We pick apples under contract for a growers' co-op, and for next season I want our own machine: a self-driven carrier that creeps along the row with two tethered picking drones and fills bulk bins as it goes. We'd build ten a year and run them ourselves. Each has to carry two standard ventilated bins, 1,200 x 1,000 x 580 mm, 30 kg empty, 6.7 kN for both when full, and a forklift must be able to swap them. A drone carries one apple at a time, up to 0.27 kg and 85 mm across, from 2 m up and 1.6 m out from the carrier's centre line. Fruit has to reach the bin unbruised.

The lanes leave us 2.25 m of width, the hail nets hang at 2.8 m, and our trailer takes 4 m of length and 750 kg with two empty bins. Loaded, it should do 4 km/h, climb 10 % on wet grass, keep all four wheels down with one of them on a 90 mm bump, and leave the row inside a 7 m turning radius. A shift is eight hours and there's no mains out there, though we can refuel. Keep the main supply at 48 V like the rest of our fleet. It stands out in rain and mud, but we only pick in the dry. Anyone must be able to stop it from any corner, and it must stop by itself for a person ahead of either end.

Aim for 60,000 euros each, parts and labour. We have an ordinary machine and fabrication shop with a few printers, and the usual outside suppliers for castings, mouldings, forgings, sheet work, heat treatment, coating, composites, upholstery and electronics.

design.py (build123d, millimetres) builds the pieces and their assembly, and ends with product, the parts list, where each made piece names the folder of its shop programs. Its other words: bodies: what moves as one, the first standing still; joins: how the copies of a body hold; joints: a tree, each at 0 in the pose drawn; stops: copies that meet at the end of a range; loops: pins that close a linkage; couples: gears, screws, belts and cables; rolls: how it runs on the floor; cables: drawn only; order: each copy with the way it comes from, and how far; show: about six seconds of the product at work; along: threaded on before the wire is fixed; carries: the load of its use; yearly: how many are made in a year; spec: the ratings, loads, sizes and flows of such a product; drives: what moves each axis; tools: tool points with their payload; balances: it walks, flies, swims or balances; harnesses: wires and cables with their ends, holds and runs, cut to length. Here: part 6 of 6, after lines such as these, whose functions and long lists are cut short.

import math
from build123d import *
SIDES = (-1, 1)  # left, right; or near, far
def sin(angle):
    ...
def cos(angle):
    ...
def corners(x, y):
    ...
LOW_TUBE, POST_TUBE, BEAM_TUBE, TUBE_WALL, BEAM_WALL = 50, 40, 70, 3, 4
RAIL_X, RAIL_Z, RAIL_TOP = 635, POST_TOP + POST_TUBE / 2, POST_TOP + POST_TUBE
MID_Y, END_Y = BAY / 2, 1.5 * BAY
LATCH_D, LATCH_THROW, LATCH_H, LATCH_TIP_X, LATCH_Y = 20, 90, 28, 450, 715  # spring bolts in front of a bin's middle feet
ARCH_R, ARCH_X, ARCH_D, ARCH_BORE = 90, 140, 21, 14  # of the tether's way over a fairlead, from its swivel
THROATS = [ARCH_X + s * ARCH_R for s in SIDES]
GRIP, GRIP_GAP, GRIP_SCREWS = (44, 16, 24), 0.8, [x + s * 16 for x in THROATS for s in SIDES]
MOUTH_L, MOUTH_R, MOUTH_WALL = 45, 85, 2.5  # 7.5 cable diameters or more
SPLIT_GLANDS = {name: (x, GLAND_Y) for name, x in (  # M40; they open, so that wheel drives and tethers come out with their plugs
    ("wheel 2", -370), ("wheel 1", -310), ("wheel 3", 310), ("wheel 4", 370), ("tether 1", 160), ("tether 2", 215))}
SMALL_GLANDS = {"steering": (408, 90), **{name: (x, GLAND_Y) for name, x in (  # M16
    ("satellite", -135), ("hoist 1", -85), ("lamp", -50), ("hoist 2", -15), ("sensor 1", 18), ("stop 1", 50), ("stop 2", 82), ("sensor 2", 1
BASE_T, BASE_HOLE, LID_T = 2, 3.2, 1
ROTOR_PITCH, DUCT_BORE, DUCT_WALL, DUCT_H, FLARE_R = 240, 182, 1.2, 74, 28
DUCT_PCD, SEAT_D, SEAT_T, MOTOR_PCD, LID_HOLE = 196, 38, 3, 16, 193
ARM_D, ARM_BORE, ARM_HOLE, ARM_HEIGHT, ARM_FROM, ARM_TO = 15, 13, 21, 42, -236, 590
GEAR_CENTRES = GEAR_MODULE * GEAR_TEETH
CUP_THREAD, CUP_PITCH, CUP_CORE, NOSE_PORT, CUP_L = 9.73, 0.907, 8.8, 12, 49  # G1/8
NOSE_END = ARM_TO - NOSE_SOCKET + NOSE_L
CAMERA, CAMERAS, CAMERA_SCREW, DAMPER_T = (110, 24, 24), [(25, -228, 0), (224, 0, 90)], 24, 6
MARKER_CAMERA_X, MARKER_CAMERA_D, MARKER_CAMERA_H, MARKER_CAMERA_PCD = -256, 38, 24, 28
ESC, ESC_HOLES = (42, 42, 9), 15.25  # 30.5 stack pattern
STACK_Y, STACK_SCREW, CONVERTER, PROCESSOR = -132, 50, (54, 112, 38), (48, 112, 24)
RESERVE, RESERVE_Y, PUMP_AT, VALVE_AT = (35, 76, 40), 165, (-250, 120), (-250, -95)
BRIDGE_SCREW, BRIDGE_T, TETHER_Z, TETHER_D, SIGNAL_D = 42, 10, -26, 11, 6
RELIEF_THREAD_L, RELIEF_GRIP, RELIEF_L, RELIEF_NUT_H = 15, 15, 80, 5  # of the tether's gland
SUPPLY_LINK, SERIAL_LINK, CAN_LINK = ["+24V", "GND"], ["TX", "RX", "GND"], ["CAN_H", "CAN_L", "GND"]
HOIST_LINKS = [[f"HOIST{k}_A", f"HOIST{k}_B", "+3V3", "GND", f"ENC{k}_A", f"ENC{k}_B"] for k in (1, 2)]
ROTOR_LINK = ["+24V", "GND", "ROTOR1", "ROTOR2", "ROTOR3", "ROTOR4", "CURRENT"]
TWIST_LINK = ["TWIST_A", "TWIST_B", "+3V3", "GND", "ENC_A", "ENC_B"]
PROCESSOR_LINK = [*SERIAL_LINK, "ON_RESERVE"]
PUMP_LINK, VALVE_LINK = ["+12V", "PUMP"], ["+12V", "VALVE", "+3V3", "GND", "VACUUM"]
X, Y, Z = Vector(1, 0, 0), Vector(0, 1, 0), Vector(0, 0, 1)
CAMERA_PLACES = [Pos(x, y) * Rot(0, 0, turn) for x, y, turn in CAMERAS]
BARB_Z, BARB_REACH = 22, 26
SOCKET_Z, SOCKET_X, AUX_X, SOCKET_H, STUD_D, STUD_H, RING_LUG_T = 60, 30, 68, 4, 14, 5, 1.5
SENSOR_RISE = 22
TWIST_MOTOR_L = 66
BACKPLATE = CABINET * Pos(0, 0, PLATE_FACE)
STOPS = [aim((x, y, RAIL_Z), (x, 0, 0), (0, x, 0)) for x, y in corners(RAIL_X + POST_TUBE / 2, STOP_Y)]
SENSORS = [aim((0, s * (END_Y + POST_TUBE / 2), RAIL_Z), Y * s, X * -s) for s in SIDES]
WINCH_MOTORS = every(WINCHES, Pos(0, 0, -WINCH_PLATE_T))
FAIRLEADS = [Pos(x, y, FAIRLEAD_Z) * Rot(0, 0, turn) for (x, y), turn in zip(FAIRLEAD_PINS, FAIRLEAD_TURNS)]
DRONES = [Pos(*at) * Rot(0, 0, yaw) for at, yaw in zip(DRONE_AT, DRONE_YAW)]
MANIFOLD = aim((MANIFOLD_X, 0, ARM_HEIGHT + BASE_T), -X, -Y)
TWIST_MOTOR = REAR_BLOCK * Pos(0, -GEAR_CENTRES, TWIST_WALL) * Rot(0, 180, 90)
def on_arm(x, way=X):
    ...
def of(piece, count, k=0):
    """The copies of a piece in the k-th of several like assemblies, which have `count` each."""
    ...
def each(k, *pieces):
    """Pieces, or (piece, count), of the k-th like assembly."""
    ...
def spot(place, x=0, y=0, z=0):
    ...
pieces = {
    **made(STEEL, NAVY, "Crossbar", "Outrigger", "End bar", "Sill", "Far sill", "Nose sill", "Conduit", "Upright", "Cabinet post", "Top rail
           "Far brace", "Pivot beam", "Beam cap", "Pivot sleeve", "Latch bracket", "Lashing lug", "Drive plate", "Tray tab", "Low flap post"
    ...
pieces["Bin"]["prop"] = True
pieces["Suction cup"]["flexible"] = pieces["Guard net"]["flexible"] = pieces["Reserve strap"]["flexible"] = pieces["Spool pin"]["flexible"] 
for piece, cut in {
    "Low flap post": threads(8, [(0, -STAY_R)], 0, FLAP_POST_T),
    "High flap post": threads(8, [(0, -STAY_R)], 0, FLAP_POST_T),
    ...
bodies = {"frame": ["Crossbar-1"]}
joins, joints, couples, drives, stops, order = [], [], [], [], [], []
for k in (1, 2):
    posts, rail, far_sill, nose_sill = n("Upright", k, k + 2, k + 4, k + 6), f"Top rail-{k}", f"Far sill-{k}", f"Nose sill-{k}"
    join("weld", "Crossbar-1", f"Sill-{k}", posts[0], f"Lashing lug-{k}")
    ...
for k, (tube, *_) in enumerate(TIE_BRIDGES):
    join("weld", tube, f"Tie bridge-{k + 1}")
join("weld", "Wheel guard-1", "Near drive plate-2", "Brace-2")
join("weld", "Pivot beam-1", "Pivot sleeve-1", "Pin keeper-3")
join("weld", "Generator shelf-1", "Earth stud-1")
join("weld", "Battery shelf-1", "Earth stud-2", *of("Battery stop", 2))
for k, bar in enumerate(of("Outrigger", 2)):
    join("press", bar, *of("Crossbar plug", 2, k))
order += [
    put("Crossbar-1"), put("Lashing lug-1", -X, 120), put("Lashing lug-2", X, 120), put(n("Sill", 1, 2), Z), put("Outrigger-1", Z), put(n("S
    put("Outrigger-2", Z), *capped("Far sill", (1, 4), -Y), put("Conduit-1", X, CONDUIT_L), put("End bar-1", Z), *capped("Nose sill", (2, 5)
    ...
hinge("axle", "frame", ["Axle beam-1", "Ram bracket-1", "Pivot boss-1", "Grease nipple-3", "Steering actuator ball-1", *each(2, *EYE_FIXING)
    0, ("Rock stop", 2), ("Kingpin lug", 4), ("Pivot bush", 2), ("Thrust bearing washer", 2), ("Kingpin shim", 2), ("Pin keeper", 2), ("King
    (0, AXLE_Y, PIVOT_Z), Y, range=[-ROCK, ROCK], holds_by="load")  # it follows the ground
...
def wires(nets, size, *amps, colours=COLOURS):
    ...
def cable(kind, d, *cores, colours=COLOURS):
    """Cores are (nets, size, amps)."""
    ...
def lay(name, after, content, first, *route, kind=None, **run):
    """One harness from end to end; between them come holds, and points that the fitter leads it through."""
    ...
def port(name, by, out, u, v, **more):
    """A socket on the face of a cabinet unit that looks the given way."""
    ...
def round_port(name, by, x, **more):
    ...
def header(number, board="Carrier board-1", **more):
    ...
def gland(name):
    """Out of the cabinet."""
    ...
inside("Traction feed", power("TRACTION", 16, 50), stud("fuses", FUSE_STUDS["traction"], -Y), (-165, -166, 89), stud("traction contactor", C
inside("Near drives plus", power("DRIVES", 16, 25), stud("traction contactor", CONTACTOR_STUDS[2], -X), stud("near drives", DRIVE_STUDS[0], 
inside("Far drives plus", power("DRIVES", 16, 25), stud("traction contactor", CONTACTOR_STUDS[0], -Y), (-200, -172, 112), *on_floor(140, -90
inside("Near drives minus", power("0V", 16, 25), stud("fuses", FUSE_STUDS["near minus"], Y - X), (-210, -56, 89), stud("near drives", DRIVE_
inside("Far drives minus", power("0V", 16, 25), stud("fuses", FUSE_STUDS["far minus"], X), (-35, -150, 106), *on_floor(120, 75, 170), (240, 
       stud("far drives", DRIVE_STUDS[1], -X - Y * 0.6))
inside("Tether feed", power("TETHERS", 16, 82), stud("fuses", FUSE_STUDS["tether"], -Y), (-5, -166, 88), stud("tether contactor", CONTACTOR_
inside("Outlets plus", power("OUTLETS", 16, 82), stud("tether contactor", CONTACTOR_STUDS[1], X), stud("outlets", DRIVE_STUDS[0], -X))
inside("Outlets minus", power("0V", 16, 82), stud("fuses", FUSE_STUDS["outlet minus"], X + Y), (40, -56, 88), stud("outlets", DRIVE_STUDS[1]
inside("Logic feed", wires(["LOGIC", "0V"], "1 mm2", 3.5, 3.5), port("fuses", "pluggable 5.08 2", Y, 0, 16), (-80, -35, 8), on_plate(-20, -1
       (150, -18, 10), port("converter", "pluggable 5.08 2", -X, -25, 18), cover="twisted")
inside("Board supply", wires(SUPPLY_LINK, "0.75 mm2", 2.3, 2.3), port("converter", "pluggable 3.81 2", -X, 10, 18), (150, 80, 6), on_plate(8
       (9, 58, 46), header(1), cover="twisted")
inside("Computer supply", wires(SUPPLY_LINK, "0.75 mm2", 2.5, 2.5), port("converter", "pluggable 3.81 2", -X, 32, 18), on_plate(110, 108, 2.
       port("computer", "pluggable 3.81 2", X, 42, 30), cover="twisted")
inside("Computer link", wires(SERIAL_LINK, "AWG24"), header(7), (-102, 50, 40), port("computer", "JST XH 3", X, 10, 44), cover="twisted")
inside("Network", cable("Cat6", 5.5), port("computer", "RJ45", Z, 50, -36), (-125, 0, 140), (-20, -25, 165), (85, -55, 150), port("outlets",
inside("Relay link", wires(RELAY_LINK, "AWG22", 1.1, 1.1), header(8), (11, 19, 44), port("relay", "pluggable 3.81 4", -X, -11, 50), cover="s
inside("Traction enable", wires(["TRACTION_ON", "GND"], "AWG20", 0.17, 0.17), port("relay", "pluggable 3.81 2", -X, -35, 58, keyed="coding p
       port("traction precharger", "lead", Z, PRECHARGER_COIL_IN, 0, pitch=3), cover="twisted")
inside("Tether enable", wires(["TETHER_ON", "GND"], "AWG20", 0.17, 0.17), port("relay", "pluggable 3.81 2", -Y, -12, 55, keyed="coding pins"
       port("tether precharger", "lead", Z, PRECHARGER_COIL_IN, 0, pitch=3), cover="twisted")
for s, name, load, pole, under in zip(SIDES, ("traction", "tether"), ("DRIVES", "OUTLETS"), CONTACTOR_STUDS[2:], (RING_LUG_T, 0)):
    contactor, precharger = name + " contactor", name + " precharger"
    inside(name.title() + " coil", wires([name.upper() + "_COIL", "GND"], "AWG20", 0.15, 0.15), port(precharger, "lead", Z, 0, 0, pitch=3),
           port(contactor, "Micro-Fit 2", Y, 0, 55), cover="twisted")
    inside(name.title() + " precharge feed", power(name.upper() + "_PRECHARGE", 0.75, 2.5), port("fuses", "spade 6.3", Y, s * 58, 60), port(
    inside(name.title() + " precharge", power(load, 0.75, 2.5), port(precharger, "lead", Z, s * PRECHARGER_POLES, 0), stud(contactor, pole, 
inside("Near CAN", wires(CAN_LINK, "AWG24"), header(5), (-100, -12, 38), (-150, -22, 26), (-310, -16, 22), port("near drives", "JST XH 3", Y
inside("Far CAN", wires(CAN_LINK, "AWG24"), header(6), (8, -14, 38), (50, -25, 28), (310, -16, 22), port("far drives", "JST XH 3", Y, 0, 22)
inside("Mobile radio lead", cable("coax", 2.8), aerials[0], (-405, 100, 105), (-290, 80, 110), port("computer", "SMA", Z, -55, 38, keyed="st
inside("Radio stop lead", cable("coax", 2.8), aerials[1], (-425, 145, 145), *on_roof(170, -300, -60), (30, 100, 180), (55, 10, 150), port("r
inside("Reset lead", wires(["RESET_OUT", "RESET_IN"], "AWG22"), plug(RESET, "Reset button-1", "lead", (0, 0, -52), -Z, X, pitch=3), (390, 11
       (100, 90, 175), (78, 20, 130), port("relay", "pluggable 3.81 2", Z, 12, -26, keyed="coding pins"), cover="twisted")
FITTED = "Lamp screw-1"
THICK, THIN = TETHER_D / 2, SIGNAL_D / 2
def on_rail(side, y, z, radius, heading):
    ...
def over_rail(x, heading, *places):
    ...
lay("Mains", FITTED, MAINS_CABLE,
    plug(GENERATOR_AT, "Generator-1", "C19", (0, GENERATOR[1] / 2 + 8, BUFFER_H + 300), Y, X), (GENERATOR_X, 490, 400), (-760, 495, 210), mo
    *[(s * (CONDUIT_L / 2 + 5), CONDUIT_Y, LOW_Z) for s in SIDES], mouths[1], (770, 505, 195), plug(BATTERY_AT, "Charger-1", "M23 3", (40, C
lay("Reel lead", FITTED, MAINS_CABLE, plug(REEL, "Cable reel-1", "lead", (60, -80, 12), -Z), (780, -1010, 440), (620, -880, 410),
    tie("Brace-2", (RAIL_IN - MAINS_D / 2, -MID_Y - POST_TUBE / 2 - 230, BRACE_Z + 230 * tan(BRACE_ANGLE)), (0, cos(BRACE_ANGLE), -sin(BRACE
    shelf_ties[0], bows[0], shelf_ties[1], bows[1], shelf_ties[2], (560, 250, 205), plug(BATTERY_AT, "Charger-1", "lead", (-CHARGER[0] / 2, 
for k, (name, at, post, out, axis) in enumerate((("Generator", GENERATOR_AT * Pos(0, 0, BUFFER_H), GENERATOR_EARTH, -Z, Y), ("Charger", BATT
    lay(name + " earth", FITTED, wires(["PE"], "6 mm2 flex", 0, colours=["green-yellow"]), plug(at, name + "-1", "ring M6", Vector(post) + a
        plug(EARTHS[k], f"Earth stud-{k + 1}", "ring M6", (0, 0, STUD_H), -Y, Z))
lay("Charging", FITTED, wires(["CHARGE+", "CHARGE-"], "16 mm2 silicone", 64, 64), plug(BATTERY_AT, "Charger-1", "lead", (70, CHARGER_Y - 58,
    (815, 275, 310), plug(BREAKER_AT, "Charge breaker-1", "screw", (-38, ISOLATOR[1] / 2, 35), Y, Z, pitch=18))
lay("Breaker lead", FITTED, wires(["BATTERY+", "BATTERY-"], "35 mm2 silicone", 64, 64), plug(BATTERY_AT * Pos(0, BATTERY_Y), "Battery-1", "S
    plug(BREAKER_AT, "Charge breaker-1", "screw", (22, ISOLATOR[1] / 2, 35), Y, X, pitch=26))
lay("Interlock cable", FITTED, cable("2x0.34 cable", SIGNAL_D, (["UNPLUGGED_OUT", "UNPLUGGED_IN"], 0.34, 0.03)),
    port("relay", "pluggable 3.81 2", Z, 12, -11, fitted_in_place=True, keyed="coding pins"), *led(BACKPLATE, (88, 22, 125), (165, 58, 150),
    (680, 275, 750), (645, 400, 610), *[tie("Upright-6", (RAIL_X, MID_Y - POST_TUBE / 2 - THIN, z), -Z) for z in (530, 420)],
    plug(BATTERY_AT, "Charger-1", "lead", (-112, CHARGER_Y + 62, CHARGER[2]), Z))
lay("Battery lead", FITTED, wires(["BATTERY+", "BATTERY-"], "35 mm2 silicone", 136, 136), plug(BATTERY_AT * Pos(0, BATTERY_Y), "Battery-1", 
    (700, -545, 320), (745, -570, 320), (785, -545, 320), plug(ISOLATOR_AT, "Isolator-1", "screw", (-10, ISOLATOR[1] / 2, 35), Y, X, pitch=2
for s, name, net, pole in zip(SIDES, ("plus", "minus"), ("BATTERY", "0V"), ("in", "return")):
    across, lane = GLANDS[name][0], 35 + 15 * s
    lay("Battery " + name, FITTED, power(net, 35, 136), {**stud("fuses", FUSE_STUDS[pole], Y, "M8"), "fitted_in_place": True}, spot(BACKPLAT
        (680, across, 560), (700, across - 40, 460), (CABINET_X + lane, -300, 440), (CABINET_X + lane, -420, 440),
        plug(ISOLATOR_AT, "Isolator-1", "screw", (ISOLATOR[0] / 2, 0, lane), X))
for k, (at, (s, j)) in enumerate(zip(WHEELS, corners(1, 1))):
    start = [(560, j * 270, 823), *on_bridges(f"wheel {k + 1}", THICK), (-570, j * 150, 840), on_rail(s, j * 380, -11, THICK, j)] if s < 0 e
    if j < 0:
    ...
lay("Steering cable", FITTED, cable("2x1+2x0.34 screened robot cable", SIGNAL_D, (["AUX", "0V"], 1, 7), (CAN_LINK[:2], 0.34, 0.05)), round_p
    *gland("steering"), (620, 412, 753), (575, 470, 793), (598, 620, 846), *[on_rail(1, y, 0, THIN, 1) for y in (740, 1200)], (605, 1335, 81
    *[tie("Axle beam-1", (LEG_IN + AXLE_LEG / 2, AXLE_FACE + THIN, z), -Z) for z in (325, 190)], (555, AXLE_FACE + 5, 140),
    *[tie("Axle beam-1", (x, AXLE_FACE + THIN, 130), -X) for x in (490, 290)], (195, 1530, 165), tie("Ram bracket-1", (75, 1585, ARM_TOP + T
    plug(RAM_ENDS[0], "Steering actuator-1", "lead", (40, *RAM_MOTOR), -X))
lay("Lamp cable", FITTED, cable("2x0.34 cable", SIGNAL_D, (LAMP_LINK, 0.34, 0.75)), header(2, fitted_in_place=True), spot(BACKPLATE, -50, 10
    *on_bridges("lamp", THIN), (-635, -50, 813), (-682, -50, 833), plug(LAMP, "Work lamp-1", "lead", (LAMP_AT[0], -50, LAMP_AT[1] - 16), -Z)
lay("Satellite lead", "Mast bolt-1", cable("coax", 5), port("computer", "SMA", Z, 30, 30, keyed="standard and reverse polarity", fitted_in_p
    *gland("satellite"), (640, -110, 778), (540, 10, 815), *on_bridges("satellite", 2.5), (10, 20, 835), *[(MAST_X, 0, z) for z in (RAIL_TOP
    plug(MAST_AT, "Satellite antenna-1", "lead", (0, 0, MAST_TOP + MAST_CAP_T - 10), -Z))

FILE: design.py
for k, (j, end) in enumerate(zip(SIDES, ("Near", "Far"))):
    (sensor, _), (stop, _), (hoist, _) = (SMALL_GLANDS[f"{name} {k + 1}"] for name in ("sensor", "stop", "hoist"))
    left_box, right_box = STOPS[2 * k:2 * k + 2]
    lay(end + " sensor cable", FITTED, cable("4x0.34 cable", SIGNAL_D, (["VIN", "GND"], 0.34, 0.35), ([f"CLEAR{k + 1}_A", f"CLEAR{k + 1}_B"], 0.34, 0.03)),
        port("relay", "pluggable 3.81 4", Z, 10 * j, 6, fitted_in_place=True, keyed="coding pins"), spot(BACKPLATE, 66 + 32 * j, 85, 135), *gland(f"sensor {k + 1}"),
        (640, sensor + 25 * j, 815), (605, sensor + 110 * j, 822), *[on_rail(1, j * y, 10, THIN, j) for y in (380, 780, 1180)], (580, j * 1300, 860),
        *[tie(f"Top bar-{k + 1}", (x, j * (END_Y - POST_TUBE / 2 - THIN), RAIL_Z + 10), -X) for x in (480, 200)], (60, j * 1300, 885),
        plug(SENSORS[k], f"Obstacle sensor-{k + 1}", "lead", (0, 2 * SENSOR_RISE, 0), -Z))
    lay(end + " hoist cable", FITTED, cable("6x0.25 cable", SIGNAL_D, (HOIST_LINKS[k][:2], 0.25, 0.2), (HOIST_LINKS[k][2:], 0.25, 0.02)), header(3 + k, fitted_in_place=True),
        spot(BACKPLATE, hoist + 3, 100, 85), *gland(f"hoist {k + 1}"), (685, hoist, 830), (650, hoist + 30 * j, 885), *over_rail(-10, j, 260, 520), (590, j * 660, 868),
        plug(WINCH_MOTORS[k], f"Winch motor-{k + 1}", "M8 6", (-10, 0, -25), -Z))
    pins = [f"STOP{k + 1}_{pin}" for pin in (11, 12, 21, 22)]
    lay(end + " stop cable", FITTED, cable("4x0.34 cable", SIGNAL_D, (pins, 0.34, 0.03)),
        port("relay", "pluggable 3.81 4", Z, 10 * j, 30, fitted_in_place=True, keyed="coding pins"), spot(BACKPLATE, 66 + 14 * j, 95, 125), *gland(f"stop {k + 1}"),
        (700, stop, 825), (680, stop + 25 * j, 868), *over_rail(10, j, 290, 600, 900, 1200), (650, j * 1300, 873), (685, j * 1335, 810), (685, j * 1360, 735),
        plug(right_box, f"Stop box-{2 * k + 2}", "M12 4", (-16 * j, -34, 30), -Y, keyed="pins and sleeves"))
    lay(end + " stop link", FITTED, cable("4x0.34 cable", SIGNAL_D, ([pin + "L" for pin in pins], 0.34, 0.03)),
        plug(right_box, f"Stop box-{2 * k + 2}", "M12 4", (16 * j, -34, 30), -Y, keyed="pins and sleeves"), (645, j * 1425, 735), (595, j * 1410, 800), (565, j * 1385, 868),
        *[tie(f"Top bar-{k + 1}", (x, j * (END_Y + 6), RAIL_TOP + THIN), -X) for x in (450, 150, -150, -450)], (-565, j * 1385, 868), (-595, j * 1410, 800), (-645, j * 1425, 735),
        plug(left_box, f"Stop box-{2 * k + 1}", "M12 4", (-16 * j, -34, 30), -Y))

# Tethers and drones. A tether's plugs are hybrids of M17 size, for 250 V, with two 30 A and four data contacts; the drone's goes on after its gland and nut.
TETHER = cable("2x4+4x0.25 screened robot cable", TETHER_D, (["TETHER+", "TETHER-"], 4, 20), (["TD+", "TD-", "RD+", "RD-"], 0.25, 0.02))
RISERS = [[(430, 110, 900), (150, 20, 1210), (0, -75, 1760)], [(420, 200, 905), (150, 150, 1310), (-30, 100, 1800)]]
LOOPS = [[(190, -290, 1690), (400, -450, 1320), (650, -700, 1260), (900, -950, 1510), (1070, -1150, 1760)],
         [(-110, 360, 1560), (-70, 800, 1160), (-70, 1520, 1440)]]
ARCH = [(ARCH_X - ARCH_R * cos(angle), 0, GRIP[2] + ARCH_R * sin(angle)) for angle in range(30, 151, 30)]
for k, (at, name) in enumerate(zip(DRONES, ("Near", "Far"))):
    plate, board, esc, converter, processor, pump, valve = each(k, "Drone plate", "Flight board", "Rotor controller", "Drone converter", "Vision processor", "Vacuum pump", "Vent valve")
    inner, outer = STACK_Y + CONVERTER[1] / 2, STACK_Y - CONVERTER[1] / 2
    across = SPLIT_GLANDS[f"tether {k + 1}"][0]
    grips = [{**clamped(f"Fairlead-{k + 1}", (x, 0, GRIP[2] / 2), Z * -s, FAIRLEADS[k]), "after": f"Grip nut-{4 * k + 1}"} for s, x in zip(SIDES, THROATS)]
    lay(name + " tether", "@far drone", TETHER, round_port("outlets", "M17 6", SIDES[k] * SOCKET_X, amps=30, mm2=4), *gland(f"tether {k + 1}"), (680, across, 848), (640, across, 912),
        *RISERS[k], spot(FAIRLEADS[k], THROATS[0], 0, -MOUTH_L), grips[0], *led(FAIRLEADS[k], *ARCH), grips[1], spot(FAIRLEADS[k], THROATS[1], 0, -MOUTH_L), *LOOPS[k],
        *led(at, (0, RELIEF_L + 110, TETHER_Z - 100), (0, RELIEF_L + BRIDGE_T, TETHER_Z)), clamped(f"Tether gland-{k + 1}", (0, BRIDGE_T / 2 + RELIEF_GRIP, TETHER_Z), -Y, at),
        plug(at, converter, "M17 6", (0, inner, TETHER_Z), Y, amps=30, mm2=4, fitted_in_place=True))

    def aboard(what, content, first, *route, after=f"Block screw-{6 * k + 1}", **run):
        lay(f"{name} {what}", after, content, first, *[step if isinstance(step, dict) else spot(at, *step) for step in route], kind=what.rstrip(" 1234"), **run)

    for s, pole, net in zip(SIDES, ("plus", "minus"), SUPPLY_LINK):
        aboard("rotors " + pole, wires([net], "10 mm2 silicone", 74, colours=COLOURS[s > 0:]), plug(at, converter, "solder", (18 * s, inner, -5.5), Y),
               plug(at, esc, "solder", (12 * s, -ESC[1] / 2, -5.5), -Y))
    for i, (u, v) in enumerate(corners(1, 1)):
        middle = ROTOR_PITCH / 2
        aboard(f"rotor leads {i + 1}", wires("UVW", "AWG16 silicone", 20, 20, 20, colours=["black"] * 3), plug(at, esc, "solder", (u * ESC[0] / 2, v * 13, -5.5), X * u, Y, pitch=3.1),
               (u * 40, v * 20, -5), taped(plate, (u * 62, v * 34, -3.2), (u, v * 0.8), at), (u * 72, v * 75, -2), (u * 84, v * 112, 7),
               plug(at, f"Rotor motor stator-{4 * k + i + 1}", "lead", (u * (middle - 14.6), v * middle, BASE_T + SEAT_T + 2), X * -u, Y, pitch=3), after=f"Duct screw-{16 * k + 16}")
    aboard("rotor link", wires(ROTOR_LINK, "AWG26", 0.7, 0.7), header(1, board), (-10, 55, 9), (-10, 58, 0), (-8, 48, -7), plug(at, esc, "JST GH 7", (0, ESC[1] / 2, -5.5), Y, X))
    aboard("reserve lead", wires(["RESERVE", "GND"], "AWG10 silicone", 44, 44), plug(at, f"Reserve battery-{k + 1}", "lead", (10, RESERVE_Y - RESERVE[1] / 2, 24), -Y, X, pitch=5.5),
           (11, 92, 22), (16, 77, 0), (30, 60, -20), (56, 28, -16), taped(plate, (62, -5, -5.5), -Y, at), (62, -35, -18), (72, -78, -14),
           plug(at, converter, "XT90", (CONVERTER[0] / 2, inner - 20, -12), X, Y))
    aboard("balance lead", wires([*[f"CELL{cell}" for cell in range(7)], "NTC_A", "NTC_B"], "AWG26"),
           plug(at, f"Reserve battery-{k + 1}", "lead", (-9, RESERVE_Y - RESERVE[1] / 2, 14), -Y, X, pitch=1.4), (-12, 85, 14), (-12, 67, 11), (-13, 59, 0), (-28, 48, -13), (-56, 26, -13),
           taped(plate, (-62, -5, -2.6), -Y, at), (-62, -35, -13), (-55, -85, -12), plug(at, converter, "JST GH 9", (-CONVERTER[0] / 2, inner - 20, -12), -X, Y), cover="twisted")
    aboard("processor supply", wires([*SUPPLY_LINK, "TD+", "TD-", "RD+", "RD-", "SCL", "SDA", "ON_RESERVE", "SIGNAL_GND"], "AWG26", 0.6, 0.6, colours=[*COLOURS, "black"]),
           plug(at, converter, "JST GH 10", (-8, outer, -10), -Y, X), (-14, -212, 1),
           plug(at, processor, "JST GH 10", (-8, outer, 14), -Y, X), cover="twisted")
    aboard("processor link", wires(PROCESSOR_LINK, "AWG28"), header(5, board), plug(at, processor, "JST SH 4", (-8, inner, 18), Y, X))
    USB = wires(["+5V", "GND", "D-", "D+"], "AWG28", 0.4, 0.4)
    ports = [plug(at * place, copy, "JST GH 4", (0, 0, -DAMPER_T), Z, X) for place, copy in zip(CAMERA_PLACES, of("Camera", 2, k))]
    aboard("side camera lead", USB, ports[0], (23, -222, 14), plug(at, processor, "JST GH 4", (12, outer, 16), -Y, X), cover="twisted")
    aboard("front camera lead", USB, ports[1], (218, 0, 15), (195, 0, 17), taped(plate, (120, -5, BASE_T + 1.2), -X, at), (55, -18, 22), (20, -45, 24),
           plug(at, processor, "JST GH 4", (8, inner, 18), Y, X), cover="twisted")
    aboard("marker camera lead", USB, plug(at, f"Marker camera-{k + 1}", "JST GH 4", (MARKER_CAMERA_X, 0, 0), Z, Y), (-254, -12, 18), (-235, -30, 18), (-180, -28, 20),
           taped(f"Twist motor-{k + 1}", (-150, -13.6, ARM_HEIGHT + BASE_T - GEAR_CENTRES), X, at), (-90, -12, 20), (-60, -12, 22), (-35, -26, 24), (-20, -52, 20),
           plug(at, processor, "JST GH 4", (-16, inner, 9), Y, X), cover="twisted")
    aboard("twist lead", wires(TWIST_LINK, "AWG26", 0.9, 0.9), header(2, board), plug(at * TWIST_MOTOR, f"Twist motor-{k + 1}", "JST PH 6", (0, 0, -TWIST_MOTOR_L), -Z, Y))
    aboard("pump lead", wires(PUMP_LINK, "AWG26", 0.6, 0.6), header(3, board), taped(plate, (-140, 20, BASE_T + 1.2), -X, at), (-185, 36, 5), (-245, 60, 8),
           plug(at * Pos(*PUMP_AT), pump, "lead", (-8, -28, 12), -Y, X, pitch=1.5), cover="twisted")
    aboard("valve lead", wires(VALVE_LINK, "AWG26", 0.1, 0.1), header(4, board), taped(plate, (-140, -20, BASE_T + 1.6), -X, at), (-185, -36, 5), (-240, -50, 9),
           plug(at * Pos(*VALVE_AT), valve, "JST PH 5", (0, 17, 14), Y, X), cover="twisted")
    for s, part, what, barb in ((1, pump, "suction hose", Pos(*PUMP_AT) * Pos(6, -36)), (-1, valve, "vent hose", Pos(*VALVE_AT) * Pos(6, 25))):
        aboard(what, cable("PU hose 6x4", 6), plug(at * barb, part, "fitting", (0, 0, BASE_T + 40), Y * -s),
               plug(at * MANIFOLD, f"Vacuum manifold-{k + 1}", "fitting", (-s * BARB_REACH, 0, BARB_Z), X * -s))

product = {
    "name": "Orchard carrier with two tethered fruit-picking drones",
    "yearly": 10,
    "pieces": pieces, "bodies": bodies, "joins": joins, "joints": joints, "stops": stops, "loops": loops, "couples": couples, "drives": drives,
    "cables": cords, "harnesses": harnesses, "order": order,
    "balances": True,  # only the drones fly; the carrier stands on its four wheels
    "rolls": {"along": [0, 1, 0], "wheels": [[name, f"Tyre-{k + 1}"] for k, name in enumerate(WHEEL_NAMES)]},
    "tools": [{"on": f"Suction cup-{k + 1}", "at": spot(at * on_arm(NOSE_END + CUP_L)), "payload_kg": 0.27} for k, at in enumerate(DRONES)],
    "carries": [{"on": of("Bin rail", 2), "newtons": 6700}],  # two full bins
    "show": [flying(k + 1, moves) for k, moves in enumerate([
        {"near drone twist": 270, "far drone swing": -45, "far drone.turn": 45, "far drone.slide": 150},
        {"near drone.slide": -1100, "near drone.turn": -170, "far drone twist": -270},
        {"near drone twist": 0, "far drone swing": 0, "far drone.turn": 0, "far drone.slide": -850},
        {"near drone.slide": 0, "near drone.turn": -100, "near drone swing": -80, "far drone.slide": 0, "far drone twist": 0, "roll": 500},
        {"roll": 800, "left steering": 25, "near drone twist": -270, "left flap": 60, "near hoist": HOIST_TURN / 2, "far hoist": HOIST_TURN / 2},
        {"left steering": 0, "left flap": 0, "near drone swing": 0, "near drone.turn": 0, "near hoist": HOIST_TURN, "near left latch": LATCH_THROW, "near right latch": LATCH_THROW}])],
    "spec": {"grams": 580000, "volts": 48, "size": [2780, 3660, 2530],
             "flows": [{"of": "air", "in": spot(at * on_arm(NOSE_END)), "out": spot(at * MANIFOLD, 2 - BARB_REACH, 0, BARB_Z), "bore": 2} for at in DRONES[:1]]},
}
